A semiconductor fab measures line widths with a critical dimension scanning electron microscope. Its operators need a display and control unit: a floor-standing console, apart from the microscope, with screen, desk, keyboard, mouse, workstation, control electronics, disk drive and a printer for results. Operators stand at it. Technicians roll it into place, level and anchor it, and later change cards and replug cables from the front.

The microscope connects by 18 serial links, three coaxial signals, a ±12 V feed and an emergency-stop line. The emergency button of either machine must stop both, and releasing it must start nothing. Rack units follow IEC 60297 (19 inch), the monitor has the 100 mm VESA pattern, and the fab's standard workstation measures 430 × 440 × 150 mm. The console stands in clean-room air at 20 to 25 °C and is wiped with alcohol and water. No mains part may be touched without a tool. This is a premium product: reliability and finish count for more than cost.

| Item | Target or limit |
|---|---|
| Volume | 60 a year |
| Width; depth with desk, cables apart | 700 mm; 1500 mm at most |
| Height, for doorways | 2100 mm at most |
| Mass | 250 kg at most |
| Desk top above floor | 850 to 1050 mm |
| Sag under 200 N anywhere on the desk's front edge | 5 mm at most |
| Emergency button above floor | 900 to 1300 mm |
| Card places | 19 at least, 16 filled |
| Microscope picture | 1024 × 768, unscaled, with controls beside it |
| Mains | 100 V, one phase, 15 A branch; 12 A at most |
| Exhaust air | 15 K above the room at most |
| Prints on 110 mm thermal rolls, 50 mm across | 10 lines/mm and 20 mm/s at least |
| Tilt while rolling | stays upright at 10° |

# The design

**What decides the design**

Three cases matter: an operator leaning on the desk (200 N at its edge), a 250 kg cabinet rolling over an uneven floor, and a palm hitting the emergency button. Everything else is a matter of fitting a rack, a workstation and a printer into 700 mm of width.

**1. Stack the electronics; do not stand them side by side**

- A rack beside the workstation on edge needs at least the 450 mm opening, 150 mm, three 25 mm uprights and two 1.5 mm skins: 678 mm. That leaves 22 mm of the limit for play, outside screw heads and the cables that rise beside the rack, which is too little.
- Putting everything below the desk takes 578 mm for 13 rack units, 150 for the workstation and about 80 for the cable run: 808 mm. A desk at 950 leaves 730. Raising the desk to its 1050 limit would make room, but would give the highest typing height allowed.
- I therefore put the rack below the desk's level and the workstation above the rack, behind the front and lower than the screen. The cabinet is 600 wide and 1850 high.
- The printer hangs under the desk. On top, 209 mm of printer and 440 mm of keyboard would leave 51 mm of a 700 mm desk, and the mouse is 60 wide.

**2. A frame that can be wiped and may be slightly wrong**

- The frame is welded 304 stainless, mostly tube of 40 × 25 × 2. Bolted aluminium profile would save the welding jig, but its grooves hold dust.
- Welding may leave the frame 3 mm too wide or too narrow. Roof, workstation deck, rear fan panel and card-cage ears therefore have slots, and the rear cover is screwed to ten angles that slide on the posts. The frame bolts and the desk's screws pass through round holes, which must be matched to the frame.
- The plinth is S235 sheet, 3 mm thick, with 8 mm castor bearers. Each castor is rated at 150 kg. If two diagonal ones carry everything, each sees 250 / 2 = 125 kg.
- Four M16 feet level the cabinet. Two 10 mm bars carry them and have M10 threads for floor anchors.

**3. Leaning on the desk**

- A bracket on the posts' front faces alone would hold by screws 90 mm apart. One millimetre of give in the 2 mm tube wall would become 500 / 90 = 5.6 mm at the edge.
- Two 12 × 30 stainless arms therefore run back beside the desk rails, with screws 20, 150 and 280 mm behind the posts' front.
- The worst place is a front corner, 32.5 mm outside the nearer arm, which then takes 200 × 567.5 / 535 = 212 N. It sags F·a²(a + b) / 3EI = 212 × 520² × 650 / (3 × 193 000 × 27 000) = 2.4 mm, and the corner 2.5 mm.
- Its weakest section is at a 4.5 mm vertical hole, 440 mm from the edge: 212 × 440 / 1125 mm³ = 83 MPa, well below the yield of 304, about 205 MPa.

**4. One button, two machines**

- The button has three opening contacts. Two lie in the channels of a safety relay, each in series with a contact from the microscope. The third lies in the microscope's own stop loop.
- A 24 V control supply ahead of the contactor feeds the relay. The start key must be pressed before the contactor closes again.
- The button sits on a 4 mm steel plate. Its head stands 7 mm out of the front and travels 5, so it bottoms before the palm meets the panel.

**5. Cards, heat and mains**

- Twenty-one slots at 20.32 mm take 427 mm, inside the 450 mm rack opening. The cards are 9U high.
- Three fans under the cage push air up through the cards, and two at the rear draw it out. A hood turns it down, towards the floor return.
- With an estimated 250 m³/h, all 800 W would warm this air by 800 / (1.2 × 1005 × 0.069) = 9.6 K. Workstation and monitor, 400 W of it, vent through the roof instead.
- Mains terminals sit in three screwed boxes. The supply cover's slots are 3.5 mm wide and none lies over the terminals.
- The lower front stays open, so that cards can be changed, cables can be replugged and air can enter.

**6. Fine lines from a coarse motor**

- A 200-step motor directly on the 16 mm platen would advance 16π / 200 = 0.25 mm a step, which is too coarse.
- Gears of 18, 63 and 54 teeth reduce it by three: 16π / 600 = 0.084 mm, or 11.9 lines/mm.
- Platen and head shaft run between two milled 8 mm aluminium cheeks. The gears lie outside the left one, which fixes their centres.

**7. Covers without visible screws at the front**

- The front is 1.5 mm 304, polished to a mirror. Six noses behind it drop 6 mm into the posts, and two screws from the top lock it.
- Side panels are 1.5 mm DC01, powder coated. They hook over the rails and are screwed from the top.

**How it is made, at 60 a year**

- Sheet parts are laser cut and folded, so that no press tool has to be paid for. The front's bends have a 12 mm outside radius, to suit the brake's die.
- Tubes and flat bars are sawn, and drilled in jigs.
- Printer cheeks are milled, with their bearing seats in one set-up.
- The paper chute curves round the platen. It is sintered from PA12 powder, as 60 pieces do not repay a mould.
- The platen's silicone is moulded on to its shaft; brass and acetal gears are hobbed.
- Bought: an 18.1 inch monitor of 1280 × 1024, workstation, drive, keyboard, mouse, power supplies, fans, switchgear, print head, stepper, castors, feet and connectors.

**How it goes together**

1. Weld and coat the plinth; fit castors and feet.
2. Weld the frame and bolt it on with six M10 bolts. Sleeves keep them from crushing the rails.
3. Fit outlet box, earth bar, cable bridges, power box and rack rails.
4. Fit fan tray, cage, cards and the supply unit, which is wired on the bench.
5. Bolt on the desk arms; fit monitor, drive, emergency button, indicator unit and workstation.
6. Close the desk over its wiring. Slide the finished printer 8 mm back on to four pins and lock it with two screws.
7. Fit the rear fans and lay the roof on. Lay the remaining cables, test the stop circuit, then fit front, sides and rear cover.

**Check against the brief**

The model does not yet have the three changes that the table asks for before release: it still has bus sockets at only 16 card places, its four outlets are not yet IEC 60320 C13 ones, and its keyboard stops are still acrylic.

| Target | Verdict |
|---|---|
| 60 a year | Met: no process needs a larger series |
| Width, depth | Met: 611 mm over screw heads and document peg, about 635 with the front castors' brake pedals swung outward; 1352 mm from key switch to hood, 1400 with the printer's door open |
| Height | Met: 1853 mm; 1939 with the trunk plug parked on the roof |
| Mass | To be weighed: estimated at 200 kg, though a sum of the pieces comes nearer 220 |
| Desk height | Met: 950 mm on the castors, 960 with the feet lifting it 10 mm |
| Desk sag | 2.5 mm at a front corner from the arms alone; the frame's own give is to be tested |
| Emergency button height | Met: 1095 mm on the castors, 1105 with the feet lifting it 10 mm |
| Either button stops both, no restart | Met by the circuit; to be tested with the microscope |
| Card places | Missed: 21 places have guides, but only the 16 filled ones have bus sockets; using the other five takes a new backplane. Before release it must have sockets at three more places at least, 16 + 3 = 19, and the load on the supplies with 19 cards has to be worked out |
| Picture | Met: 256 columns remain beside it |
| Mains current | Not shown: with the two service outlets free, 5.1 + 4.0 + 0.5 = 9.6 A, but only if workstation and monitor have a power factor of 1. At 0.6 they draw 400 / 60 = 6.7 A, 12.3 in all, which misses. The fab must state its workstation's current; it may need a supply with power factor correction |
| Exhaust | 9.6 K at most at the rear fans; the airflow is to be tested. Open at the roof: its slots must pass 400 / (1.2 × 1005 × 15) = 0.022 m³/s. Work this out, and add a fan if they do not |
| Prints | 11.9 lines/mm met; 25 mm/s at 180°/s, print density to be tested |
| Tilt | With wheels swivelled inward to 212 mm and the centre of mass estimated 0.8 m up, atan(212 / 800) = 15°; to be tested |
| Mains parts need a tool | Missed at one place: the terminals lie in screwed boxes, but a half-drawn plug at the outlet box, behind the open lower front, can bare live pins. Before release the four outlets must become IEC 60320 C13 ones, whose plugs shroud their pins; service tools then need an adapter lead |
| Microscope lines | Met in the wiring: 18 serial, three coaxial, one ±12 V and one stop cable reach the trunk plug |
| Rack, monitor, workstation | Met: rack holes 465 mm apart, monitor holes 100 mm; 547 mm between posts for the 430 mm case |
| Wiping | Missed at the three acrylic keyboard stops, which alcohol crazes: before release they must become stainless steel. Paint and other plastics are to be tested |
| Cost | Not costed |

**Trade-offs I accept**

- The open lower front leaves the cabinet itself without protection there; only the mains boxes count as IP20. Fixings for a cover are provided, but no cover.
- Large panels have their cut edges brushed by hand.
- There is no battery, so the workstation must be shut down before the key is turned off.
- RS-232, video and network sockets have no surge protection.
- Floor anchor brackets are left to the fab, which has yet to agree.

design.py (build123d, millimetres) builds the pieces and their assembly, and ends with product, the parts list, where each made piece names the folder of its shop programs. Its other words: bodies: what moves as one, the first standing still; joins: how the copies of a body hold; joints: a tree, each at 0 in the pose drawn; stops: copies that meet at the end of a range; couples: gears, screws, belts and cables; followers: pushed along until they touch; springs: their two ends; order: each copy with the way it comes from, and how far; show: about six seconds of the product at work; in_place: wound, tied or threaded where it sits; carries: the load of its use; yearly: how many are made in a year; spec: the ratings, loads, sizes and flows of such a product; turn: leaves its place by turning; drives: what moves each axis; tools: tool points with their payload; harnesses: wires and cables with their ends, holds and runs, cut to length. Part 1 of 8:

FILE: design.py
"""Display and control unit of a critical dimension SEM."""
import functools
import math
from typing import NamedTuple

from build123d import *


# x = 0 is the middle of the width, y = 0 the front face of the posts.
UP, DOWN, LEFT, RIGHT, FRONT, BACK = (0, 0, 1), (0, 0, -1), (-1, 0, 0), (1, 0, 0), (0, -1, 0), (0, 1, 0)
SIDES = (-1, 1)
STANDING = (Align.CENTER, Align.CENTER, Align.MIN)
HANGING = (Align.CENTER, Align.CENTER, Align.MAX)


def facing(way, origin=(0, 0, 0)):
    """A plane that looks along way; on an upright one, y points up."""
    return Plane(origin, x_dir=RIGHT if way[2] else (-way[1], way[0], 0), z_dir=way)


def at(x, y, z, way=UP):
    return Location(facing(way, (x, y, z)))


class Screws(NamedTuple):
    """Like screws, each placed by the face under its head."""
    standard: str
    d: float
    length: float
    places: list


PAN_HEAD, CAP_HEAD, HEX_HEAD, TAPPING = "ISO7045", "ISO4762", "ISO4017", "TAPPING"
TAPPING_D, TAPPING_LONG, TAPPING_PILOT = 2.9, 13, 2.3
CLEARANCE = {2.5: 2.9, TAPPING_D: 3.4, 3: 3.4, 4: 4.5, 5: 5.5, 6: 6.6, 8: 9, 10: 11, 16: 17.5}
PITCH = {2: 0.4, 2.5: 0.45, 3: 0.5, 4: 0.7, 5: 0.8, 6: 1, 8: 1.25, 10: 1.5, 16: 2}
PAN_HEADS = {2: (4, 1.6), 2.5: (5, 2.1), TAPPING_D: (5.6, 2.4), 3: (5.6, 2.4), 4: (8, 3.1), 5: (9.5, 3.7)}  # across, high
CAP_HEADS = {3: (5.5, 2.5), 4: (7, 3), 5: (8.5, 4), 6: (10, 5), 8: (13, 6)}  # across, key
HEX_HEADS = {10: (16, 6.4)}  # across flats, high
RIVET_NUT_D, RIVET_NUT_LONG, RIVET_NUT_NECK, RIVET_HEAD_D, RIVET_HEAD = 7, 9.5, 4, 10, 1  # M5 blind rivet nut as set; they carry the M5 screws in the tubes
FLUSH_NUT_D, FLUSH_NUT_LONG, FLUSH_HEAD_D = 6, 9, 9  # the same for M4, countersunk
CLINCH = {3: (4.2, 6.3, 1.5), 4: (5.4, 7.9, 2), 5: (6.4, 8.7, 2)}  # self-clinching nuts for thin sheet: hole, across, high
CLINCH_SHANK = 0.9
HANGER_D, HANGER_LONG, HANGER_THREAD, HANGER_HOLE = 5, 2.5, 4, 10  # shoulder screws that the printer hangs on, and the holes that pass their heads
HANGER_THREADED, HANGER_RELIEF = 7, 0.5  # threaded up to the shoulder, for thin sheet

# ---- Cabinet
WIDTH, DEPTH, HEIGHT = 600, 750, 1850
HALF, MIDDLE = WIDTH / 2, DEPTH / 2
SKIN = 1.5  # covers
EDGE_BREAK = (0.2, 0.5)  # the cut edges of covers, plinth, desk and printer shell are brushed round by so much; they are drawn square
GAUGE = 2  # brackets and rails

# ---- Plinth
PLINTH_TOP, PLINTH_HIGH, PLINTH_T = 170, 78, 3
TOE, TOE_FLAT, TOE_DROP = 155, 30, 26
PLINTH_INSIDE = WIDTH - 2 * PLINTH_T
PLINTH_AT = Pos(0, 0, PLINTH_TOP)
RIB_HIGH, RIB_Y = 50, (260, 500)
CASTOR_HIGH, CASTOR_TRAIL, CASTOR_PLATE, CASTOR_HOLES = 100, 28, (70, 90, 3), (50, 70)
WHEEL_D, WHEEL_W = 75, 32
CASTOR_X, CASTOR_Y = 240, (-102, 699)
CASTORS = [(s * CASTOR_X, y, turn) for y, turns in zip(CASTOR_Y, ((0, -30), (-90, -90))) for s, turn in zip(SIDES, turns)]  # x, y, the way the wheel trails
CASTOR_AT = [Pos(x, y, CASTOR_HIGH) * Rot(0, 0, turn) for x, y, turn in CASTORS]
WHEEL_AT = [place * Pos(CASTOR_TRAIL, 0, WHEEL_D / 2 - CASTOR_HIGH) for place in CASTOR_AT]
BEARER_W, BEARER_T = 90, 8
BEARER_AT = [Pos(0, y, CASTOR_HIGH) for y in CASTOR_Y]
CASTOR_SCREWS = Screws(CAP_HEAD, 8, 12, [at(x + i * CASTOR_HOLES[0] / 2, y + j * CASTOR_HOLES[1] / 2, CASTOR_HIGH - CASTOR_PLATE[2], DOWN) for x, y, _ in CASTORS for i in SIDES for j in SIDES])
FOOT_X, FOOT_Y, FOOT_D, FOOT_PAD, FOOT_LONG = 260, (42, 615), 16, 54, 150
FOOT_CLEAR, FOOT_LIFT = 8, 10  # over the floor while it rolls; how far it can raise the castors
FOOT_BAR_W, FOOT_BAR_T, FOOT_BAR_Z = 75, 10, 96
FOOT_BOSS_D, FOOT_BOSS_HIGH = 35, 20  # welded on the bar; it carries the foot's thread
ANCHOR_X, ANCHOR_D = 200, 10  # tapped from below for the floor anchors of the fab
FEET = [(s * FOOT_X, y) for y in FOOT_Y for s in SIDES]

# ---- Frame of welded tube
TUBE_W, TUBE_H, TUBE_T, TUBE_R = 25, 40, 2, 3
FRAME_OUT = HALF - SKIN
FRAME_IN, POST_X = FRAME_OUT - TUBE_W, FRAME_OUT - TUBE_W / 2
FRAME_TOP = HEIGHT - 2 * SKIN
LOW_RAIL_Z, MID_RAIL_Z, TOP_RAIL_Z = PLINTH_TOP + TUBE_H / 2, 916.5, FRAME_TOP - TUBE_H / 2
SCREEN_RAIL_Z = (1195, 1620)
FRONT_RAIL_FACE = TUBE_H - TUBE_W
FRONT_RAIL_Y, REAR_RAIL_Y = TUBE_H - TUBE_W / 2, DEPTH - TUBE_W / 2
FRONT_POST_AT = [Pos(s * POST_X, TUBE_H / 2, PLINTH_TOP) for s in SIDES]
REAR_POST_AT = [Pos(s * POST_X, DEPTH - TUBE_H / 2, PLINTH_TOP) * Rot(0, 0, 90 + 90 * s) for s in SIDES]
LOW_RAIL_AT, TOP_RAIL_AT = ([Pos(s * POST_X, MIDDLE, z) for s in SIDES] for z in (LOW_RAIL_Z, TOP_RAIL_Z))
DESK_RAIL_T = 10  # flat bar, flush with the posts' inner faces: the side panels' stiffeners pass outside it
DESK_RAIL_X = FRAME_IN + DESK_RAIL_T / 2
MID_RAIL_AT = [Pos(s * DESK_RAIL_X, MIDDLE, MID_RAIL_Z) for s in SIDES]
SCATTER = 3  # the welded frame may be so much too wide or too narrow; what spans it has slots
FRONT_RAIL_AT = [Pos(0, FRONT_RAIL_Y, z) for z in (*SCREEN_RAIL_Z, TOP_RAIL_Z)]
REAR_RAIL_AT = [Pos(0, REAR_RAIL_Y, z) for z in (LOW_RAIL_Z, MID_RAIL_Z, TOP_RAIL_Z)]
SILL_W, SILL_T = 30, 6
VENT_D = 4  # lets the air out of a rail while it is welded shut
POST_HOLE_X, COVER_PIN_Z, COVER_HOLE_Z = 283, 198, 250  # fixings of the lower front cover
COVER_PINS = Screws(PAN_HEAD, 5, 10, [at(s * POST_HOLE_X, -RIVET_HEAD, COVER_PIN_Z, FRONT) for s in SIDES])
FRAME_BOLT_SPOTS = [(s * POST_X, MIDDLE + k * 225) for s in SIDES for k in (-1, 0, 1)]
WASHER_T = 2
BOLT_SLEEVE_D, WELD_PLAY, WELD_CHAMFER = 14, 0.25, 1  # the sleeve keeps a bolt from crushing the rail; its welds are dressed flush
BOLT_SLEEVE_AT = [Pos(x, y, PLINTH_TOP) for x, y in FRAME_BOLT_SPOTS]
FRAME_BOLTS = Screws(HEX_HEAD, 10, 55, [at(x, y, PLINTH_TOP + TUBE_H + WASHER_T) for x, y in FRAME_BOLT_SPOTS])
LUG, LUG_T, LUG_HOLE = 20, 10, 13  # a tapped block, welded on edge


def lug_at(corner, screwed, standing):
    return Location(Plane(corner, x_dir=screwed, z_dir=standing))


# ---- Side panels, roof and rear cover
SIDE_LOW, SIDE_FLANGE = PLINTH_TOP + 1, 22
SIDE_AT = [Pos(s * HALF, MIDDLE, SIDE_LOW) * Rot(0, 0, 90 + 90 * s) for s in SIDES]
HOOK_PLAY, HOOK_RISE = 1, 2  # room beside and over the rail, for the scatter of a welded frame
STIFFENER_LONG, STIFFENER_HIGH, STIFFENER_Y, STIFFENER_Z = 1540, 12, (100, 600), 1016  # one beside each upright edge, unbroken from the bottom rail to the top rail
STIFFENER_HAT = (44, 56, 88)  # its webs slope: inside at the crown and at the base, and over the feet
LOW_HOOK_Y, DESK_HOOK_Y = (MIDDLE - 120, MIDDLE + 120), 675


def on_sides(*spots):
    """Places inside the left and then the right panel: how far off its skin, y, z."""
    return [Pos(s * (FRAME_OUT - off), y, z) * Rot(0, 0, 90 + 90 * s) for s in SIDES for off, y, z in spots]


STIFFENER_AT = on_sides(*((0, y, STIFFENER_Z) for y in STIFFENER_Y))
# Two hooks drop over the bottom rail and two over the desk rail; the front one of these sits on the stiffener and reaches over the desk arm too
HOOK_AT = on_sides(*((0, y, LOW_RAIL_Z + TUBE_H / 2) for y in LOW_HOOK_Y), *((off, y, MID_RAIL_Z + TUBE_H / 2) for off, y in ((STIFFENER_HIGH, STIFFENER_Y[0]), (0, DESK_HOOK_Y))))
ROOF_AT = Pos(0, MIDDLE, FRAME_TOP + SKIN)
ROOF_SLOT, ROOF_VENTS = (60, 8), (16, 70, 24, 5)  # air for workstation and monitor: pitches and numbers of the slots
ROOF_SCREWS = Screws(PAN_HEAD, 4, 12, [at(s * POST_X, MIDDLE + k * 315, HEIGHT) for s in SIDES for k in (-1, 0, 1)])
REAR_FACE, REAR_FLANGE, REAR_LOW = 777, 21, 215
REAR_AT = Pos(0, REAR_FACE, REAR_LOW)
# The rear cover is screwed to ten angles, which slide on the posts and are set to its width
ANGLE_Z, ANGLE_T, ANGLE_W, ANGLE_FOOT, ANGLE_HIGH, ANGLE_HOLE = (245, 460, 800, 1300, 1800), 3, 20, 28, 20, 13
COVER_PLAY = 0.3  # on each side, for the powder
ANGLE_AT = [Pos(s * (FRAME_OUT - COVER_PLAY), DEPTH, z) * Rot(0, 90 + 90 * s, 0) for s in SIDES for z in ANGLE_Z]
ANGLE_SCREWS = Screws(PAN_HEAD, 4, 12, [at(s * 281.5, DEPTH + ANGLE_T, z, BACK) for s in SIDES for z in ANGLE_Z])
REAR_SCREWS = Screws(PAN_HEAD, 4, 8, [at(s * HALF, DEPTH + ANGLE_HOLE, z, (s, 0, 0)) for s in SIDES for z in ANGLE_Z])
TRUNK_X, CORD_NOTCH = 100, (-15, 24)
NOTCHES, NOTCH_HIGH, NOTCH_R = ((-225, 24), (-135, 24), CORD_NOTCH, (TRUNK_X, 110)), 55, 10  # x, wide
EDGING_T, EDGING_LIP, EDGING_AT = 1, 3.5, REAR_AT * at(CORD_NOTCH[0], -SKIN / 2, 0, FRONT)  # it lines the mains cord's notch
REAR_WINDOW = (215, 1500, 50, 170)  # x, z, wide, high
EXHAUST_WINDOW = (430, 270, 10)  # it lies between the fan panel's flanges
BREAKER_WINDOW = (90, 60, 10)  # a hand works and padlocks the main breaker through it
COVER_HOOK_AT = [Pos(s * 140, REAR_FACE - SKIN, MID_RAIL_Z + TUBE_H / 2) * Rot(0, 0, -90) for s in SIDES]  # they carry the rear cover at the height of its screws
HOOD_W, HOOD_HIGH, HOOD_DEEP, HOOD_SLOPE, HOOD_LOW = 490, 470, 70, 45, 400
HOOD_AT = Pos(0, REAR_FACE, HOOD_LOW)
SLEEVE_W, SLEEVE_HIGH = 125, 405  # document sleeve on the left side
SLEEVE_AT = at(-HALF, 133, 1500, LEFT)

# ---- Mirror front and what stands behind it
FRONT_FACE, FRONT_LOW, FRONT_FLANGE = -25, 953, 24.5
FRONT_R = 12  # the widest die for this sheet takes this radius and its overbend
FRONT_INSIDE = FRONT_FACE + SKIN
FRONT_AT, FRONT_CAP_AT = Pos(0, FRONT_FACE, FRONT_LOW), Pos(0, FRONT_FACE, HEIGHT)
# A hook strip runs down each edge of the front. Its three thin noses pass wide holes in the post and drop behind the wall, drawn in by their slopes
FRONT_HOOK_Z, FRONT_NOSE_PITCH, FRONT_HOOK_HOLE, FRONT_DROP = 1390, 390, 16, 6
FRONT_HOOK, FRONT_NECK, FRONT_NOSE = (11, 820), (-7.5, -2.5), (11, 4.5)  # deep and high before the post; the neck's edges from the hole's middle; long, and how far it hangs
FRONT_THROAT, FRONT_LEAD_IN = TUBE_T + 0.4, 2
FRONT_HOOK_AT = [Pos(s * POST_X, 0, FRONT_HOOK_Z) for s in SIDES]
FRONT_SCREWS = Screws(PAN_HEAD, 4, 12, [at(s * 230, FRONT_RAIL_Y, HEIGHT) for s in SIDES])  # they keep the front from being lifted off
CAP_TONGUE = 24
SCREEN_Z, SCREEN_WINDOW = 1421, (400, 300, 10)
MONITOR, PICTURE, MONITOR_FACE, VESA = (420, 330, 62), (359, 272), -8, 100  # VESA 100 mount, M4
MONITOR_BACK = MONITOR_FACE + MONITOR[2]
GLASS_T, GLASS_SUNK, GLASS_LAP, GLASS_ROOM, GLASS_TAPE = 2, 5, 4, 1.5, 1  # the glass lies on foam tape behind the bezel, with room round its edge
TAPE_FREE = 1.5  # the foam before the bezel squeezes it
SURROUND_W, SURROUND_T = 15, 22  # foam round the window, before the front squeezes it on to the bezel
MONITOR_AT = at(0, MONITOR_BACK, SCREEN_Z, FRONT)
MONITOR_BRACKET_W, MONITOR_BRACKET_AT = 140, Pos(0, TUBE_H + RIVET_HEAD, SCREEN_Z)
VESA_SCREWS = Screws(PAN_HEAD, 4, 8, [at(i * VESA / 2, MONITOR_BACK + GAUGE, SCREEN_Z + j * VESA / 2, BACK) for i in SIDES for j in SIDES])
MONITOR_BRACKET_SCREWS = Screws(PAN_HEAD, 5, 12, [at(s * 50, TUBE_H + RIVET_HEAD + GAUGE, z, BACK) for s in SIDES for z in SCREEN_RAIL_Z])
STOP_X, STOP_Z, STOP_WINDOW = -229, 1095, 84
STOP_D, STOP_HOLE, STOP_HEAD, STOP_RISE, STOP_TRAVEL, STOP_DEEP = 22, 22.3, 40, 43, 5, 47  # IEC 60947-5-1 panel hole; pressed home, the head still stands 2 out of the front
STOP_POLES, STOP_PITCH = 3, 10
STOP_PLATE_T = 4  # bears a blow of the palm
STOP_AT = at(STOP_X, FRONT_RAIL_FACE - STOP_PLATE_T, STOP_Z, FRONT)
STOP_SCREWS = Screws(PAN_HEAD, 4, 12, [STOP_AT * Pos(s * 22, SCREEN_RAIL_Z[0] - STOP_Z) for s in SIDES])
DRIVE_X, DRIVE_Z, DRIVE_WINDOW = -102, 1125, (144, 50, 8)
DRIVE, DRIVE_FACE, DRIVE_HOLES = (124, 165, 44), -10, (94, 70)
DRIVE_AT = Pos(DRIVE_X, DRIVE_FACE + DRIVE[1] / 2, DRIVE_Z - DRIVE[2] / 2)
CRADLE_W, CRADLE_LONG = 146, 180
CRADLE_HIGH = SCREEN_RAIL_Z[0] - TUBE_H / 2 - DRIVE_AT.position.Z
DRIVE_SCREWS = Screws(PAN_HEAD, 3, 6, [DRIVE_AT * at(i * DRIVE_HOLES[0] / 2, j * DRIVE_HOLES[1] / 2, -SKIN, DOWN) for i in SIDES for j in SIDES])
CRADLE_SCREWS = Screws(PAN_HEAD, 4, 10, [at(DRIVE_X + s * (CRADLE_W / 2 + 11), FRONT_RAIL_Y, SCREEN_RAIL_Z[0] - TUBE_H / 2 - SKIN, DOWN) for s in SIDES])
PORT_X, PORT_Z, PORT_WINDOW = -189, 995, (178, 70, 10)  # keyboard and mouse leads
CURTAIN_SLOT = (160, 8, 22)  # wide, high, over the middle
CURTAIN_T, CURTAIN_LAP = 2, 7
GRILLE_X, GRILLE_Z = 248, 1601  # buzzer

# ---- Indicator unit; its z runs forward from the face of the plate
PANEL_X, PANEL_Z, PANEL_WINDOW = 211, 1707, (106, 115, 6)
PANEL_FACE, PANEL_W, PANEL_HIGH = FRONT_INSIDE + 2, 122, 156
PANEL_AT = at(PANEL_X, PANEL_FACE, PANEL_Z, FRONT)
KEY, KEY_PITCH, KEY_ROW, LAMP_ROW, KEY_TRAVEL = 16, 23, -42, -19, 2
KEY_X = [(k - 1.5) * KEY_PITCH for k in range(4)]
KNOB_D, KNOB_ROW, KNOB_SHAFT = 28, 34, 6
STANDOFF_D, STANDOFF_LONG = 4.2, 14
BOARD_T, BOARD_HOLE = 1.6, 3.2
PANEL_BOARD, PANEL_POSTS = (104, 138), [(i * 45, j * 63) for i in SIDES for j in SIDES]
PANEL_BOARD_AT = PANEL_AT * Pos(0, 0, -STANDOFF_LONG - BOARD_T)
PANEL_PARTS_AT = PANEL_AT * Pos(0, 0, -STANDOFF_LONG)
PANEL_BOARD_SCREWS = Screws(PAN_HEAD, 3, 6, [PANEL_BOARD_AT * at(x, y, 0, DOWN) for x, y in PANEL_POSTS])
PANEL_SCREWS = Screws(PAN_HEAD, 4, 10, [at(PANEL_X + s * 40, FRONT_RAIL_FACE - SKIN, z, FRONT) for s in SIDES for z in (SCREEN_RAIL_Z[1] - 6, TOP_RAIL_Z)])

# ---- Desk
DESK_LOW, DESK_BAND, DESK_SEAM, DESK_TOP, DESK_DEEP = 900, 35, 0.5, 950, 500
DESK_TRAY_AT, DESK_TOP_AT = Pos(0, -DESK_DEEP / 2, DESK_LOW), Pos(0, -DESK_DEEP / 2, DESK_TOP)
DESK_EDGE, DESK_R = DESK_TOP - DESK_LOW - DESK_BAND - DESK_SEAM, 10  # the round corners are welded in and dressed flush
DESK_CORNERS = [(s * (HALF - DESK_R), DESK_R - DESK_DEEP) for s in SIDES]
TRAY_CORNER_AT = [at(x, y, DESK_LOW) * Rot(0, 0, turn) for (x, y), turn in zip(DESK_CORNERS, (180, 270))]
TOP_CORNER_AT = [at(x, y, DESK_TOP, DOWN) * Rot(0, 0, turn) for (x, y), turn in zip(DESK_CORNERS, (90, 0))]
ARM_W, ARM_H, ARM_FRONT, ARM_BACK = 12, 30, -490, 300
ARM_X = FRAME_IN - ARM_W / 2
ARM_AT = [Pos(s * ARM_X, 0, MID_RAIL_Z) for s in SIDES]
ARM_SCREWS = Screws(CAP_HEAD, 6, 25, [at(s * (FRAME_IN - ARM_W), y, MID_RAIL_Z, (-s, 0, 0)) for s in SIDES for y in (TUBE_H / 2, 150, 280)])
BOSS_D, BOSS_AT = 12, [place * at(0, 0, -ARM_W, DOWN) for place in ARM_SCREWS.places[::3]]  # tapped, welded through the post and dressed flush
TRAY_SCREWS = Screws(PAN_HEAD, 5, 10, [at(s * ARM_X, y, DESK_LOW, DOWN) for s in SIDES for y in (-105, -290, -475)])
KNEE_W, KNEE_HIGH, KNEE_LONG, KNEE_T = 22, 128, 40, 4
KNEE_AT = [Pos(s * POST_HOLE_X, -RIVET_HEAD, DESK_LOW) for s in SIDES]
KNEE_SCREWS = Screws(PAN_HEAD, 5, 16, [place * at(0, -KNEE_T, -drop, FRONT) for place in KNEE_AT for drop in (23, 63, 113)])
DESK_RIB_Y, DESK_RIB_LONG = (-60, -250, -440), 580  # they lie across the arms
DESK_RIB_AT = [Pos(0, y, MID_RAIL_Z + ARM_H / 2) for y in DESK_RIB_Y]
DESK_TOP_SCREWS = Screws(PAN_HEAD, 4, 40, [at(s * ARM_X, y, DESK_LOW, DOWN) for s in SIDES for y in DESK_RIB_Y])
LOCK_D, LOCK_AT = 19, at(-233, -DESK_DEEP, DESK_LOW + 16.5, FRONT)
JACK_D, JACK_AT = 8, at(29, -DESK_DEEP, DESK_LOW + 15, FRONT)  # wrist strap socket
SPARE_HOLE_AT = at(180, -DESK_DEEP, DESK_LOW + 15, FRONT)
KEYBOARD_W, KEYBOARD_DEEP, KEYBOARD_SLOPE, KEYCAP = 440, 180, 9, 18.5
KEYBOARD_AT = Pos(-8, -255, DESK_TOP)
MOUSE_AT = Pos(-263, -135, DESK_TOP)
STOP_BLOCK, STOP_BLOCK_AT = (20, 12, 20), [Pos(x, -280, DESK_TOP) for x in (-212, -160, -100)]

# ---- Thermal printer
PRINTER_W, PRINTER_DEEP, PRINTER_HIGH = 209, 360, 136
PRINTER_LEFT, PRINTER_FACE, PRINTER_LOW = -297, -490, DESK_LOW - PRINTER_HIGH
PAPER_X = -206
# Places below are from PRINTER_AT: the middle of the paper, the front face, the underside.
PRINTER_AT = Pos(PAPER_X, PRINTER_FACE, PRINTER_LOW)
CASE_X = (PRINTER_LEFT - PAPER_X, PRINTER_LEFT + PRINTER_W - PAPER_X)
CASE_FLANGE = 22
# The finished printer slides back on to four pins under the desk; two screws through an ear behind it lock it there
PRINTER_SLIDE, CASE_EAR_X, CASE_EAR = 8, (-25, 92), 24
PRINTER_PIN_AT = [PRINTER_AT * at(x - s * 12, y, PRINTER_HIGH + SKIN - CLINCH_SHANK, DOWN) for s, x in zip(SIDES, CASE_X) for y in (90, 320)]
PRINTER_NUT_AT = [place * at(0, 0, -CLINCH_SHANK, DOWN) for place in PRINTER_PIN_AT]
PRINTER_SCREWS = Screws(PAN_HEAD, 4, 8, [PRINTER_AT * at(x - s * 12, PRINTER_DEEP + 15, PRINTER_HIGH - SKIN, DOWN) for s, x in zip(SIDES, CASE_EAR_X)])
FLOOR_SCREWS = Screws(PAN_HEAD, 3, 5, [PRINTER_AT * at(x, y, 11, (s, 0, 0)) for s, x in zip(SIDES, CASE_X) for y in (39, 188, 337)])
DOOR_W, DOOR_HIGH, DOOR_R, DOOR_GAP, DOOR_PIVOT = 137, 77, 6, 1, (7, 7)
DOOR_PIN_D, DOOR_PIN_LONG, DOOR_EYE = 4, 4, 4.2
PULL_W, PULL_HIGH, PULL_PROUD, PULL_ROOT, PULL_LIP, PULL_R = 74, 18, 8, 7, 2, 3
PULL_AT = PRINTER_AT * Pos(0, 0, 69)
PULL_SCREWS = Screws(PAN_HEAD, 3, 5, [PULL_AT * at(s * 25, SKIN, -PULL_ROOT / 2, BACK) for s in SIDES])
PAPER_W, PAPER_T, PAPER_Z, PAPER_SLOT = 110, 0.1, 85, (118, 6)
CHEEK_IN, CHEEK_T, CHEEK_FRONT, CHEEK_BACK, CHEEK_TOP = 57, 8, 2, 140, 124
CHEEK_OUT = CHEEK_IN + CHEEK_T
# The tear blade lies on the cheeks' sloping step: it leads the paper down into the slot, and its teeth stand just out of the face
BLADE_EDGE, BLADE_SLOPE, CHEEK_STEP_Y = (-0.5, PAPER_Z + 0.5), 20, 17.5
CHEEK_STEP = [(y, BLADE_EDGE[1] + (y - BLADE_EDGE[0]) * math.tan(math.radians(BLADE_SLOPE))) for y in (CHEEK_STEP_Y, CHEEK_FRONT)]
CHEEK_AT = [PRINTER_AT * Pos(s * (CHEEK_IN + CHEEK_T / 2), 0, 0) for s in SIDES]
CHEEK_SCREWS = Screws(PAN_HEAD, 3, 8, [place * at(0, y, 0, DOWN) for place in CHEEK_AT for y in (35, 125)])
DOOR_PIN_AT = [PRINTER_AT * at(s * CHEEK_OUT, *DOOR_PIVOT, (s, 0, 0)) for s in SIDES]
MAGNET_D, MAGNET_T, MAGNET_SEAT = 4, 2, 4.1
MAGNET_AT = [place * at(0, SKIN, 62, BACK) for place in CHEEK_AT]
PLATEN_D, PLATEN_CORE, PLATEN_SHAFT, PLATEN_Y = 16, 8, 6, 28
PLATEN_Z = PAPER_Z - PLATEN_D / 2
PRINT_LONG, FEED = 88, math.pi * PLATEN_D / 360  # a print; mm a degree of the platen
PLATEN_SQUEEZE = 0.1  # the sprung head flattens the rubber by this
RUNNING, END_PLAY, LEAD_IN = 0.04, 0.2, 0.4  # play of a running fit, off the shaft; a shaft's play between the cheeks; chamfer of its ends
MODULE, PINION, IDLER, WHEEL, GEAR_W, GEAR_SLOPE = 0.8, 18, 63, 54, 5, 30  # 600 steps a turn of the platen: 0.084 mm a line
GEAR_X = -CHEEK_OUT - 4
BACKLASH, WHEEL_HUB, PINION_HUB, IDLER_HUB, IDLER_BORE = 0.08, 14, 12, 12, 6.1
IDLER_OFF, MOTOR_OFF = MODULE * (WHEEL + IDLER) / 2, MODULE * (WHEEL + 2 * IDLER + PINION) / 2


def on_train(x, off):
    """A place on the line of gear centres: z looks left, x looks towards the motor."""
    y, z = math.cos(math.radians(GEAR_SLOPE)), -math.sin(math.radians(GEAR_SLOPE))
    return PRINTER_AT * Location(Plane((x, PLATEN_Y + off * y, PLATEN_Z + off * z), x_dir=(0, y, z), z_dir=LEFT))


PLATEN_AT, MOTOR_AT = on_train(0, 0), on_train(-CHEEK_IN, MOTOR_OFF)
WHEEL_GEAR_AT, IDLER_AT, PINION_AT = on_train(GEAR_X, 0), on_train(GEAR_X, IDLER_OFF), on_train(GEAR_X, MOTOR_OFF)
IDLER_PIN_AT, IDLER_PIN_D, IDLER_PIN_LONG, IDLER_THREAD = on_train(-CHEEK_OUT, IDLER_OFF), 6, 10, 5
BUSH_D, BUSH_TIGHT = 10, 0.04  # s7 in a reamed H7 seat
BUSH_AT = [PLATEN_AT * at(0, 0, s * CHEEK_OUT, (0, 0, s)) for s in (1, -1)]
MOTOR_SIDE, MOTOR_LONG, MOTOR_HOLES, MOTOR_PILOT, MOTOR_SHAFT = 35, 34, 26, 22, 5  # NEMA 14
MOTOR_CAPS, MOTOR_TAPPED, MOTOR_LEADS = (7, 8), 4, at(0, -MOTOR_SIDE / 2, 4.8 - MOTOR_LONG, FRONT)
MOTOR_CASE_AT = MOTOR_AT * Rot(0, 0, 90)
MOTOR_SEAT, MOTOR_SINK_D, MOTOR_SINK = 22.1, 6.5, 1.5  # bore for its pilot; counterbores of its screws
MOTOR_SCREWS = Screws(PAN_HEAD, 3, 10, [MOTOR_AT * Pos(i * MOTOR_HOLES / 2, j * MOTOR_HOLES / 2, CHEEK_T - MOTOR_SINK) for i in SIDES for j in SIDES])
HUB_LONG, FLAT, GRUB_D, GRUB_LONG = 6, 0.5, 3, 4
PLATEN_ENDS = (-CHEEK_OUT - 1, GEAR_W + HUB_LONG - GEAR_X)
IDLER_ENDS = (GEAR_X + CHEEK_OUT + END_PLAY / 2, GEAR_X + CHEEK_OUT + IDLER_PIN_LONG - END_PLAY / 2)
GRUB_AT = [place * at(d / 2 - FLAT + GRUB_LONG, 0, GEAR_W + HUB_LONG / 2, RIGHT) for place, d in ((WHEEL_GEAR_AT, PLATEN_SHAFT), (PINION_AT, MOTOR_SHAFT))]
HEAD = (112, 22, 6)
HEAD_AT = PRINTER_AT * Pos(0, PLATEN_Y + 5, PAPER_Z + PAPER_T)
CARRIER_T, CARRIER_Z = 3, PAPER_Z + PAPER_T + HEAD[2]
CARRIER_AT = HEAD_AT * Pos(0, 0, HEAD[2])
ROCKER_D, ROCKER_END, ROCKER_FLATS, ROCKER_Y, ROCKER_Z = 12, 8, 6, 72, CARRIER_Z + CARRIER_T + 4.5
ROCKER_AT = PRINTER_AT * Pos(0, ROCKER_Y, ROCKER_Z)
SPRING_X, SPRING_D, SPRING_WIRE, SPRING_FITTED, SPRING_FREE, SPRING_SEAT, SPRING_POCKET = 35, 8, 0.8, 18, 25, 8.5, 3
SPRING_AT = [CARRIER_AT * Pos(s * SPRING_X, 0, CARRIER_T) for s in SIDES]
HEAD_SCREWS = Screws(PAN_HEAD, 3, 6, SPRING_AT)
CARRIER_SCREWS = Screws(PAN_HEAD, 3, 10, [PRINTER_AT * at(s * SPRING_X, ROCKER_Y, CARRIER_Z, DOWN) for s in SIDES])
SPRING_BAR = (2 * CHEEK_IN, 20, 10)
SPRING_BAR_AT = CARRIER_AT * Pos(0, 0, CARRIER_T + SPRING_FITTED - SPRING_POCKET)
# The paper leaves the top of the roll forward, turns round the guide rod just behind the door, and runs under the platen and round it to the head
GUIDE_D, GUIDE_Y, GUIDE_Z = 8, 12, 63.5
GUIDE_AT = PRINTER_AT * Pos(0, GUIDE_Y, GUIDE_Z)
TIE_SCREWS = Screws(PAN_HEAD, 3, 16, [place * at(s * CHEEK_OUT, y, z, (s, 0, 0)) for s in SIDES for place, y, z in ((SPRING_BAR_AT, -5, 5), (SPRING_BAR_AT, 5, 5), (GUIDE_AT, 0, 0))])
LEVER_T, LEVER_W, LEVER_TAIL, LEVER_LIFT, PADDLE = 3, 10, 67.5, 4, (12, 19, 26)  # lift in degrees
LEVER_X = CHEEK_OUT + 1
LEVER_AT = ROCKER_AT * Pos(LEVER_X, 0, 0)
ROCKER_ENDS = (-CHEEK_OUT, LEVER_X + LEVER_T - 0.3)
LEVER_WASHER = (3.2, 9, 0.8)
LEVER_SCREWS = Screws(PAN_HEAD, 3, 6, [LEVER_AT * at(LEVER_T + LEVER_WASHER[2], 0, 0, RIGHT)])
PADDLE_LOW, PADDLE_PROUD, PADDLE_NOSE, LEVER_WINDOW_TOP = DOOR_HIGH + 2, 8, 11, 110
PADDLE_AT = PRINTER_AT * Pos(LEVER_X, -PADDLE_PROUD, PADDLE_LOW)
PADDLE_SCREWS = Screws(PAN_HEAD, 3, 12, [PADDLE_AT * at(PADDLE[0], PADDLE_NOSE + 5, z, RIGHT) for z in (6, 20)])
# A ball rolls on the end of the lever's tail and, with the head up, springs over its ramp: 23 N there hold against the 17.5 N of the head springs
PLUNGER_D, PLUNGER_LONG, PLUNGER_BALL, PLUNGER_STROKE, TAIL_RAMP = 8, 16, 4.5, 1.5, (3, 2.1)
DETENT_BLOCK, DETENT_BLOCK_AT = (20, 8, 30), PRINTER_AT * Pos(CHEEK_IN + 10, CHEEK_BACK + 4, ROCKER_Z)
PLUNGER_AT = PRINTER_AT * at(LEVER_X + LEVER_T / 2, CHEEK_BACK, ROCKER_Z, FRONT)
TAIL_GAP = CHEEK_BACK - ROCKER_Y - LEVER_TAIL
DETENT_SCREWS = Screws(PAN_HEAD, 3, 16, [CHEEK_AT[1] * at(0, CHEEK_BACK + DETENT_BLOCK[1], ROCKER_Z + k * 10, BACK) for k in SIDES])
BLADE, BLADE_EARS, BLADE_TOOTH, BLADE_BEVEL = (112, 22, 1), (4, 14.5), (4, 1), 25  # a tooth's pitch and depth
BLADE_AT = PRINTER_AT * Pos(0, *BLADE_EDGE) * Rot(BLADE_SLOPE, 0, 0)
BLADE_SCREWS = Screws(PAN_HEAD, 3, 6, [BLADE_AT * Pos(s * (CHEEK_IN + CHEEK_T / 2), 9.5, BLADE[2]) for s in SIDES])
BED_T, BED_Y, BED_FLANGE, BED_AT = 1.5, (CHEEK_FRONT, 20.5), 15, PRINTER_AT * Pos(0, 0, PAPER_Z - 2)  # lifts the paper off the platen and carries it to the slot
BED_SCREWS = Screws(PAN_HEAD, 3, 12, [BED_AT * at(s * CHEEK_OUT, y, -9.5, (s, 0, 0)) for s in SIDES for y in (7, 15)])
# The chute wraps the back of the platen with a gap that narrows from 3 to 0.8, and turns the paper's end into the nip
CHUTE_R, CHUTE_CENTRE, CHUTE_WRAP = 10, (PLATEN_Y - 0.5, PLATEN_Z - 1), 140
CHUTE_Y, CHUTE_Z = (GUIDE_Y + GUIDE_D / 2 + 0.5, 39.5, 52), (61.5, PLATEN_Z, PAPER_Z - 0.5)  # its ends, and the step for the paper sensor between them
CHUTE_WINDOW = (9, 5)
CHUTE_SINK_D, CHUTE_SINK = 6.5, 3  # counterbores in the cheeks: the chute takes the same screws as its sensor
CHUTE_SCREWS = Screws(TAPPING, TAPPING_D, TAPPING_LONG, [PRINTER_AT * at(s * (CHEEK_OUT - CHUTE_SINK), y, z, (s, 0, 0)) for s in SIDES for y, z in ((35.5, 65), (46, 80.5))])
SENSOR, SENSOR_HOLES, SENSOR_DROP = (25.4, 11.5, 6.4), 19, 6  # it looks along its y; its screws are so far behind the lens
SENSOR_AT = PRINTER_AT * at(0, CHUTE_Y[1] + 0.5, CHUTE_Z[1], DOWN)  # paper in
PAPER_SENSOR_SCREWS = Screws(TAPPING, TAPPING_D, TAPPING_LONG, [SENSOR_AT * Pos(s * SENSOR_HOLES / 2, -SENSOR_DROP, SENSOR[2]) for s in SIDES])
SENSOR_LEADS = at(-SENSOR[0] / 2, -SENSOR_DROP, SENSOR[2] / 2, LEFT)
# With the head down, the lever's tail holds a snap switch shut, 0.4 past its switching point and 0.4 short of its stop; lifted, the tail drops 2.8 and leaves it
SWITCH, SWITCH_FOOT, SWITCH_HOLES, SWITCH_HOLE, SWITCH_Y = (19.8, 10.2, 6.4), 2.9, 9.5, 2.35, 48
SWITCH_TAG, SWITCH_TAGS = (0.5, 6.4, 3.2), {"COM": -8, "NO": 0.8, "NC": 8}
SWITCH_ARM, SWITCH_HINGE, SWITCH_LEAN, SWITCH_SWING = (16, 0.3, 3.6), (-8.6, 7.6), 3.5, (-1.5, 9)
SWITCH_REACH = SWITCH_HINGE[1] + Vector(SWITCH_ARM[0], SWITCH_ARM[1] / 2).rotate(Axis.Z, SWITCH_LEAN).Y
SWITCH_AT = ROCKER_AT * at(CHEEK_OUT, SWITCH_Y, LEVER_W / 2 + SWITCH_REACH, RIGHT) * Rot(0, 0, 180)
SWITCH_ARM_AT = SWITCH_AT * Pos(*SWITCH_HINGE, SWITCH[2] / 2) * Rot(0, 0, SWITCH_LEAN)
SENSOR_SCREWS = Screws(PAN_HEAD, 2, 12, [SWITCH_AT * Pos(s * SWITCH_HOLES / 2, 0, SWITCH[2]) for s in SIDES])
LEAD_HOLE_D, LEAD_HOLE_AT = 14, PRINTER_AT * at(CHEEK_OUT, 66, 72, RIGHT)  # the paper sensor's plug passes here
FLAT_CABLE_W, FLAT_CABLE_DROP = 21, 2  # the head's cable runs so far under the carrier
FLAT_CLAMP, FLAT_CLAMP_GAP, FLAT_CLAMP_AT = (28, 10, 3.5), 0.4, PRINTER_AT * at(0, ROCKER_Y, CARRIER_Z, DOWN)
ROLL_D, ROLL_Y, TROUGH_T, TROUGH_LIPS = 50, 42, 1, (7, 16)
FINGER_NOTCH, FINGER_REACH = 30, 7  # in floor and trough, to so far behind the middle of the roll: a finger lifts it out
ROLL_Z = SKIN + TROUGH_T + ROLL_D / 2
CONTROL_X, CONTROL_Y, CONTROL_Z, CONTROL_BOARD = 93, 14, 64, (40, 112)
CONTROL_AT = PRINTER_AT * at(CONTROL_X, CONTROL_Y, CONTROL_Z, FRONT)  # the face of the printer's board
CONTROL_POSTS = [(i * 14, j * 50) for i in SIDES for j in SIDES]
CONTROL_LAMPS, CONTROL_BUTTON, BUTTON_D, BUTTON_TRAVEL = [(0, 20), (-15, -11), (-5, -11), (5, -11)], (0, 3), 9, 0.5
CONTROL_SCREWS = Screws(PAN_HEAD, 3, 6, [CONTROL_AT * Pos(*spot) for spot in CONTROL_POSTS])
CONTROL_BRACKET_AT = PRINTER_AT * Pos(CONTROL_X, CONTROL_Y + BOARD_T + STANDOFF_LONG, SKIN)
DRIVER_BOARD, DRIVER_POSTS = (120, 130), [(i * 54, j * 59) for i in SIDES for j in SIDES]
DRIVER_AT = PRINTER_AT * Pos(25, 282, STANDOFF_LONG)  # the underside of the board that drives head and stepper
DRIVER_SCREWS = Screws(PAN_HEAD, 3, 6, [DRIVER_AT * Pos(*spot, BOARD_T) for spot in DRIVER_POSTS])
SOCKET_WINDOW = (54, 25, 64, 36)  # in the back: x, z, wide, high

# ---- 19 inch rack, IEC 60297
U, RACK_PANEL, RACK_ROWS, RACK_OPENING, RACK_SLOT = 44.45, 482.6, 465, 450, (9, 6)
RACK_FACE, CAGE_Z = 112.5, 516
RACK_LONG, RACK_FRONT = 676, 14
RACK_SIDE, RACK_Z = FRAME_IN - RIVET_HEAD, CAGE_Z + U / 2
RACK_AT = [Pos(s * RACK_SIDE, RACK_FACE, RACK_Z) * Rot(0, 90 + 90 * s, 0) for s in SIDES]
RACK_RAIL_SCREWS = Screws(PAN_HEAD, 5, 12, [at(s * (RACK_SIDE - GAUGE), 25, RACK_Z + k * z, (-s, 0, 0)) for s in SIDES for k in SIDES for z in (12.5, 220, 245, 295, 320)])
HOLE_OFF = U / 2 - 6.35  # a unit's outer holes, from its middle
POST_NUT_AT = [place * Pos(0, 0, -t - RIVET_HEAD) for screws, t in ((COVER_PINS, 0), (KNEE_SCREWS, KNEE_T), (RACK_RAIL_SCREWS, GAUGE)) for place in screws.places]
RAIL_NUT_AT = [place * Pos(0, 0, -GAUGE - RIVET_HEAD) for place in MONITOR_BRACKET_SCREWS.places]


def rack_screws(z, offsets):
    return Screws(PAN_HEAD, 5, 10, [at(s * RACK_ROWS / 2, RACK_FACE - GAUGE, z + k * off, FRONT) for s in SIDES for k in SIDES for off in offsets])


# ---- 9U card cage, IEEE 1101.1
SLOT, SLOTS, CAGE_W = 20.32, 21, 427
SLOT_X = {n: (n - 11) * SLOT for n in range(1, SLOTS + 1)}
SLOT_AT = {n: Pos(x, RACK_FACE, CAGE_Z) for n, x in SLOT_X.items()}
CAGE_HOLES = (U + HOLE_OFF, 4 * U - HOLE_OFF)
CAGE_SCREWS = rack_screws(CAGE_Z, CAGE_HOLES)
CARD_HIGH, CARD_DEEP, CARD_SETBACK, CARD_X = 366.7, 220, 2.5, -8
FACEPLATE, FACEPLATE_HOLES, TAB_Z, HANDLE_Z = (20, 398), 389.2, 175, 184
HANDLE_TAPPED, PIP_X, PIP_HOLE, PIP_TIGHT = 8, 6, 3, 0.1  # a split pip, pressed in beside its screw, keeps a handle from turning
CAGE_RAIL, CAGE_DEEP, END_DEEP = (25, 10), 235, 270
STRIP_T, BACKPLANE_T = 1, 2
BUS_Z = (0, 3 * U)  # IEC 60603-2 connectors, 96 for the bus
BUS_ROW, BUS_SHROUD = 3.55, 11.1  # type C angled plug: its row b stands so far over the card's parts face, in the middle of a shroud so high
BUS_X = CARD_X + BOARD_T + BUS_ROW
BRACE_Z = 1.5 * U
BACKPLANE_Y = CAGE_DEEP + STRIP_T
CAGE_AT = Pos(0, RACK_FACE, CAGE_Z)
CAGE_END_AT = [CAGE_AT * Pos(s * CAGE_W / 2, 0, 0) * Rot(0, 90 + 90 * s, 0) for s in SIDES]
CAGE_RAIL_AT = [*(CAGE_AT * Pos(0, y, k * FACEPLATE_HOLES / 2) * Rot(turn, 0, 0) for y, turn in ((0, 0), (CAGE_DEEP, 180)) for k in SIDES),
                CAGE_AT * Pos(0, BACKPLANE_Y + BACKPLANE_T + STRIP_T, BRACE_Z)]
CAGE_RAIL_SCREWS = Screws(PAN_HEAD, 4, 8, [place * at(s * (CAGE_W / 2 + GAUGE), y, 0, (s, 0, 0)) for s in SIDES for place in CAGE_RAIL_AT for y in (6, 19)])
GUIDE_X, PEG_D, PEG_TIGHT = CARD_X + BOARD_T / 2, 3, 0.08
CARD_GUIDE_AT = [place * Pos(GUIDE_X, CAGE_DEEP / 2, k * (FACEPLATE_HOLES - CAGE_RAIL[1]) / 2) * Rot(90 + 90 * k, 0, 0) for k in SIDES for place in SLOT_AT.values()]
BACKPLANE_AT = CAGE_AT * at(0, BACKPLANE_Y + BACKPLANE_T, 0, FRONT)
BACKPLANE_SCREWS = Screws(PAN_HEAD, 2.5, 8, [SLOT_AT[n] * at(0, BACKPLANE_Y + BACKPLANE_T, k * FACEPLATE_HOLES / 2, BACK) for k in SIDES for n in range(1, SLOTS + 1, 5)])
BRACE_SCREWS = Screws(PAN_HEAD, 2.5, 8, [SLOT_AT[n] * at(0, BACKPLANE_Y, BRACE_Z, FRONT) for n in (6, 11, 16)])
LACING_W, LACING_DEEP, LACING_PITCH = 20, 56, 125  # the bars that the backplane's leads are tied to
LACING_AT = [CAGE_AT * Pos(0, 298, k * LACING_PITCH) for k in (-1, 0, 1)]
LACING_SLOT, LACING_SPAN = (3, 8), 12  # a pair of slots for each tie
LACING_SCREWS = Screws(PAN_HEAD, 4, 8, [place * at(s * (CAGE_W / 2 + GAUGE), y, 0, (s, 0, 0)) for s in SIDES for place in LACING_AT for y in (-49, -36)])

# Sockets of each kind of card, by their height over the middle of the cage
PORTS = {"Control": {124: "D15", 58: "Terminal", 21: "RJ45", -6: "RJ45", -59: "D9", -102: "RJ45", -151: "D9"},
         "Signal": {57: "D9", -21: "D9", -69: "BNC", -94: "BNC", -122: "BNC"},
         "Host": {117: "RJ45", 75: "D9", 34: "BNC", -30: "RJ45"},
         "Image": {154: "D9", 117: "VGA", -42: "D9", -76: "RJ45", -113: "VGA"},
         "Link": {120: "D15", 73: "D9", 32: "D9", -41: "D15", -106: "D15", -154: "D9"}}
CARDS = {2: "Control", 3: "Signal", 4: "Host", 5: "Image", 6: "Link", 10: "Link", 11: "Link", 12: "Link", 13: "Link", 14: "Link",
         15: "Signal", 16: "Signal", 17: "Link", 18: "Link", 19: "Link", 20: "Link"}
CARD_LAMPS = {"Control": (168, 158), "Image": (73, 65, 57, 49)}
LED_D, LED_HOLE, LED_X, LED_CASE = 3, 3.2, CARD_X + BOARD_T + 5, (7.3, 4.6, 10)
BLANKS, SHORT_BLANK = (7, 8, 9, 21), 146  # slot 1 is open above its short blank
SHELLS = {"D9": (8, 17), "VGA": (8, 17), "D15": (8, 25), "RJ45": (12, 16), "Terminal": (9, 32), "BNC": (9.6, 9.6)}  # across, high
SHELL_LONG = 6
# IEC 60807-3: a plug's shell passes the faceplate, and its flange seats on the two jack posts, 6.3 from the socket's
D_SUBS, D_SUB_PLAY, D_SUB_SEAT = ("D9", "D15", "VGA"), 1.2, 6.3
JACK_POST_D, JACK_POST_FLATS, JACK_POST_LONG, JACK_POST_HOLE = 3, 4.75, 6, 3.1
BNC_NECK_D, BNC_NECK_LONG, BNC_LONG, BNC_STUDS, BNC_NUT = 12.7, 7, 19, (2, 11, 15), (14.3, 2.2)  # IEC 61169-8; the studs: across, over both, place
BNC_PITCH = 0.907  # 1/2-28 UNEF
# Holes for the sockets' board locks, IEC 60807-3 and IEC 60603-2: from the card's front edge, apart, across
BOARD_LOCKS = {"D9": (6.6, 25, 3.2), "D15": (6.6, 33.3, 3.2), "VGA": (8.4, 25, 3.2), "Bus": (CARD_DEEP - 2.76, 88.9, 2.85)}
BUS_LOCKS = (-0.3, 90, 2.85)  # the same in the backplane, from a socket's middle row
FACEPLATE_SCREWS = Screws(PAN_HEAD, 2.5, 8, [SLOT_AT[n] * at(0, -GAUGE, k * FACEPLATE_HOLES / 2, FRONT) for n in SLOT_AT for k in SIDES if (n, k) != (1, 1)])
CARD_WASHER = 0.5  # captive on each screw, whose tip ends inside the faceplate's tab
CARD_SCREWS = Screws(PAN_HEAD, 2.5, 4, [SLOT_AT[n] * at(CARD_X + BOARD_T + CARD_WASHER, 12, k * TAB_Z, RIGHT) for n in CARDS for k in SIDES])
HANDLE_SCREWS = Screws(PAN_HEAD, 3, 8, [SLOT_AT[n] * at(0, 0, k * HANDLE_Z, BACK) for n in CARDS for k in SIDES])
CARD_AT = {n: SLOT_AT[n] * at(CARD_X, CARD_SETBACK, 0, RIGHT) for n in CARDS}


def slots_of(kind):
    return [n for n, card in CARDS.items() if card == kind]


def ports_of(socket):
    return [(n, z) for n, card in CARDS.items() for z, kind in PORTS[card].items() if kind == socket]


LAMP_SPOTS = [(n, z) for n, card in CARDS.items() for z in CARD_LAMPS.get(card, ())]


def port_at(n, z):
    return SLOT_AT[n] * at(0, 0, z, FRONT)


JACK_POSTS = [(n, z + k * BOARD_LOCKS[kind][1] / 2) for n, card in CARDS.items() for z, kind in PORTS[card].items() if kind in D_SUBS for k in SIDES]


# ---- Fans, supplies and mains parts
FAN, FAN_DEEP, FAN_HOLES, FAN_BORE, FAN_HUB, FAN_FLANGE = 120, 38, 105, 115, 54, 5
GRILLE_SLOT, GRILLE_PITCH = 4, 6.5  # ISO 13857: a slot of 4 may lie 2 from the blades
UNIT_W = 430
FAN_TRAY_Z, FAN_TRAY_DEEP = CAGE_Z - 5 * U, 232
FAN_TRAY_AT = Pos(0, RACK_FACE + FAN_TRAY_DEEP / 2, FAN_TRAY_Z - 21)
FAN_TRAY_SCREWS = rack_screws(FAN_TRAY_Z, (HOLE_OFF,))
TRAY_FAN_X, REAR_FAN_X = (-140, 0, 140), (-100, 100)
FAN_PANEL, FAN_PANEL_AT = (590, 300), Pos(0, DEPTH, 630)
FAN_PANEL_FLANGE = REAR_FACE - SKIN - DEPTH - 1  # the flanges reach to the rear cover, so that the exhaust cannot turn back
FAN_AT = [*(FAN_TRAY_AT * at(x, 0, SKIN + FAN_DEEP, DOWN) for x in TRAY_FAN_X), *(FAN_PANEL_AT * at(x, 0, 0, FRONT) for x in REAR_FAN_X)]
FAN_CORNERS = [(i * FAN_HOLES / 2, j * FAN_HOLES / 2) for i in SIDES for j in SIDES]
TRAY_FAN_SCREWS = Screws(PAN_HEAD, 4, 6, [FAN_TRAY_AT * at(x + i, j, 0, DOWN) for x in TRAY_FAN_X for i, j in FAN_CORNERS])
GUARD_T, GUARD_AT = 1, FAN_TRAY_AT * Pos(0, 0, SKIN + FAN_DEEP)
GUARD_SCREWS = Screws(PAN_HEAD, 4, 6, [GUARD_AT * Pos(x + i, j, GUARD_T) for x in TRAY_FAN_X for i, j in FAN_CORNERS[::3]])
REAR_FAN_SCREWS = Screws(PAN_HEAD, 4, 6, [FAN_PANEL_AT * at(x + i, SKIN, j, BACK) for x in REAR_FAN_X for i, j in FAN_CORNERS])
FAN_PANEL_SCREWS = Screws(PAN_HEAD, 4, 10, [FAN_PANEL_AT * at(s * POST_X, SKIN, k * 120, BACK) for s in SIDES for k in SIDES])
FILLER_Z = CAGE_Z + 5 * U
FILLER_SCREWS = rack_screws(FILLER_Z, (HOLE_OFF,))
SUPPLY_Z, SUPPLY_DEEP, SUPPLY_HIGH, SUPPLY_BACK, COVER_T = CAGE_Z + 6.5 * U, 300, 80, 42, 1
SUPPLY_AT = Pos(0, RACK_FACE + SUPPLY_DEEP / 2, SUPPLY_Z - SUPPLY_HIGH / 2)
COVER_SLOT, COVER_SLOT_PITCH, COVER_SLOTS = 3.5, 9, 44  # IEC 61010-1: the 4 mm test pin does not pass
COVER_ROWS = ((-102, 35), (-38, COVER_SLOTS), (26, COVER_SLOTS))  # y, slots; none lies over the terminals
SUPPLY_UNIT_SCREWS = rack_screws(SUPPLY_Z, (U / 2 + HOLE_OFF,))
# Self-clinching nuts sit in those holes of the rack rails that are used
RACK_NUT_AT = [place * at(0, 0, -2 * GAUGE, DOWN) for screws in (FAN_TRAY_SCREWS, CAGE_SCREWS, FILLER_SCREWS, SUPPLY_UNIT_SCREWS) for place in screws.places]
SUPPLY_COVER_SCREWS = Screws(PAN_HEAD, 3, 5, [SUPPLY_AT * at(s * (UNIT_W / 2 + COVER_T), k * 120, 15, (s, 0, 0)) for s in SIDES for k in SIDES])
LOGIC_SUPPLY, LOGIC_HOLES, SMALL_SUPPLY, SMALL_HOLES = (215, 115), (150, 50), (129, 97), (105, 77)
SUPPLY_CASE, TERMINAL_PITCH, TERMINAL_Z = 30, 9.5, 17
LOGIC_SUPPLY_AT = SUPPLY_AT * Pos(-151, -25, SKIN) * Rot(0, 0, 90)
# +12 V, -12 V and the fans' 24 V stand in a row; the printer's own 24 V lies across in front of them
SMALL_SUPPLY_AT = [*(SUPPLY_AT * Pos(x, 18, SKIN) * Rot(0, 0, 90) for x in (-41, 59, 159)), SUPPLY_AT * Pos(85, -97.5, SKIN)]
LOGIC_SUPPLY_SCREWS = Screws(PAN_HEAD, 4, 5, [LOGIC_SUPPLY_AT * at(i * LOGIC_HOLES[0] / 2, j * LOGIC_HOLES[1] / 2, -SKIN, DOWN) for i in SIDES for j in SIDES])
SMALL_SUPPLY_SCREWS = Screws(PAN_HEAD, 3, 3, [place * at(i * SMALL_HOLES[0] / 2, j * SMALL_HOLES[1] / 2, -SKIN, DOWN) for place in SMALL_SUPPLY_AT for i in SIDES for j in SIDES])
OUTLET_BOX, OUTLET_BOX_AT = (204, 90, 68), Pos(-122, 175, PLINTH_TOP)
OUTLET_CUT, OUTLET_DEEP, OUTLET_TABS = 26, 22, {"L": (7, 3), "N": (-7, 3), "PE": (0, -7)}  # NEMA 5-15 snap-in outlet
OUTLET_AT = [OUTLET_BOX_AT * at((k - 1.5) * 50, -OUTLET_BOX[1] / 2, 37, FRONT) for k in range(4)]
OUTLET_BOX_SCREWS = Screws(PAN_HEAD, 4, 8, [OUTLET_BOX_AT * at(s * (OUTLET_BOX[0] / 2 + 9), k * 20, SKIN) for s in SIDES for k in SIDES])
POWER_BOX = (250, 260, 140)  # wide, high, deep
POWER_BOX_AT = at(-143, 578, PLINTH_TOP + POWER_BOX[1] / 2, BACK)
POWER_BOX_SCREWS = Screws(CAP_HEAD, 5, 8, [POWER_BOX_AT * at(s * 85, SKIN - POWER_BOX[1] / 2, z, BACK) for s in SIDES for z in (45, 115)])
BOX_LUG_AT = [POWER_BOX_AT * lug_at((s * (POWER_BOX[0] / 2 - SKIN), y, POWER_BOX[2]), DOWN, (-s, 0, 0)) for s in SIDES for y in (-75, 110)]
LID_SCREWS = Screws(PAN_HEAD, 4, 8, [place * at(-SKIN, 0, LUG_HOLE, LEFT) for place in BOX_LUG_AT])
DIN_LONG, DIN_AT = 236, POWER_BOX_AT * Pos(0, 10, SKIN)  # IEC 60715 rail, 35 x 7.5
DIN_SCREWS = Screws(PAN_HEAD, 3, 6, [DIN_AT * Pos(s * 108, 0, 1) for s in SIDES])
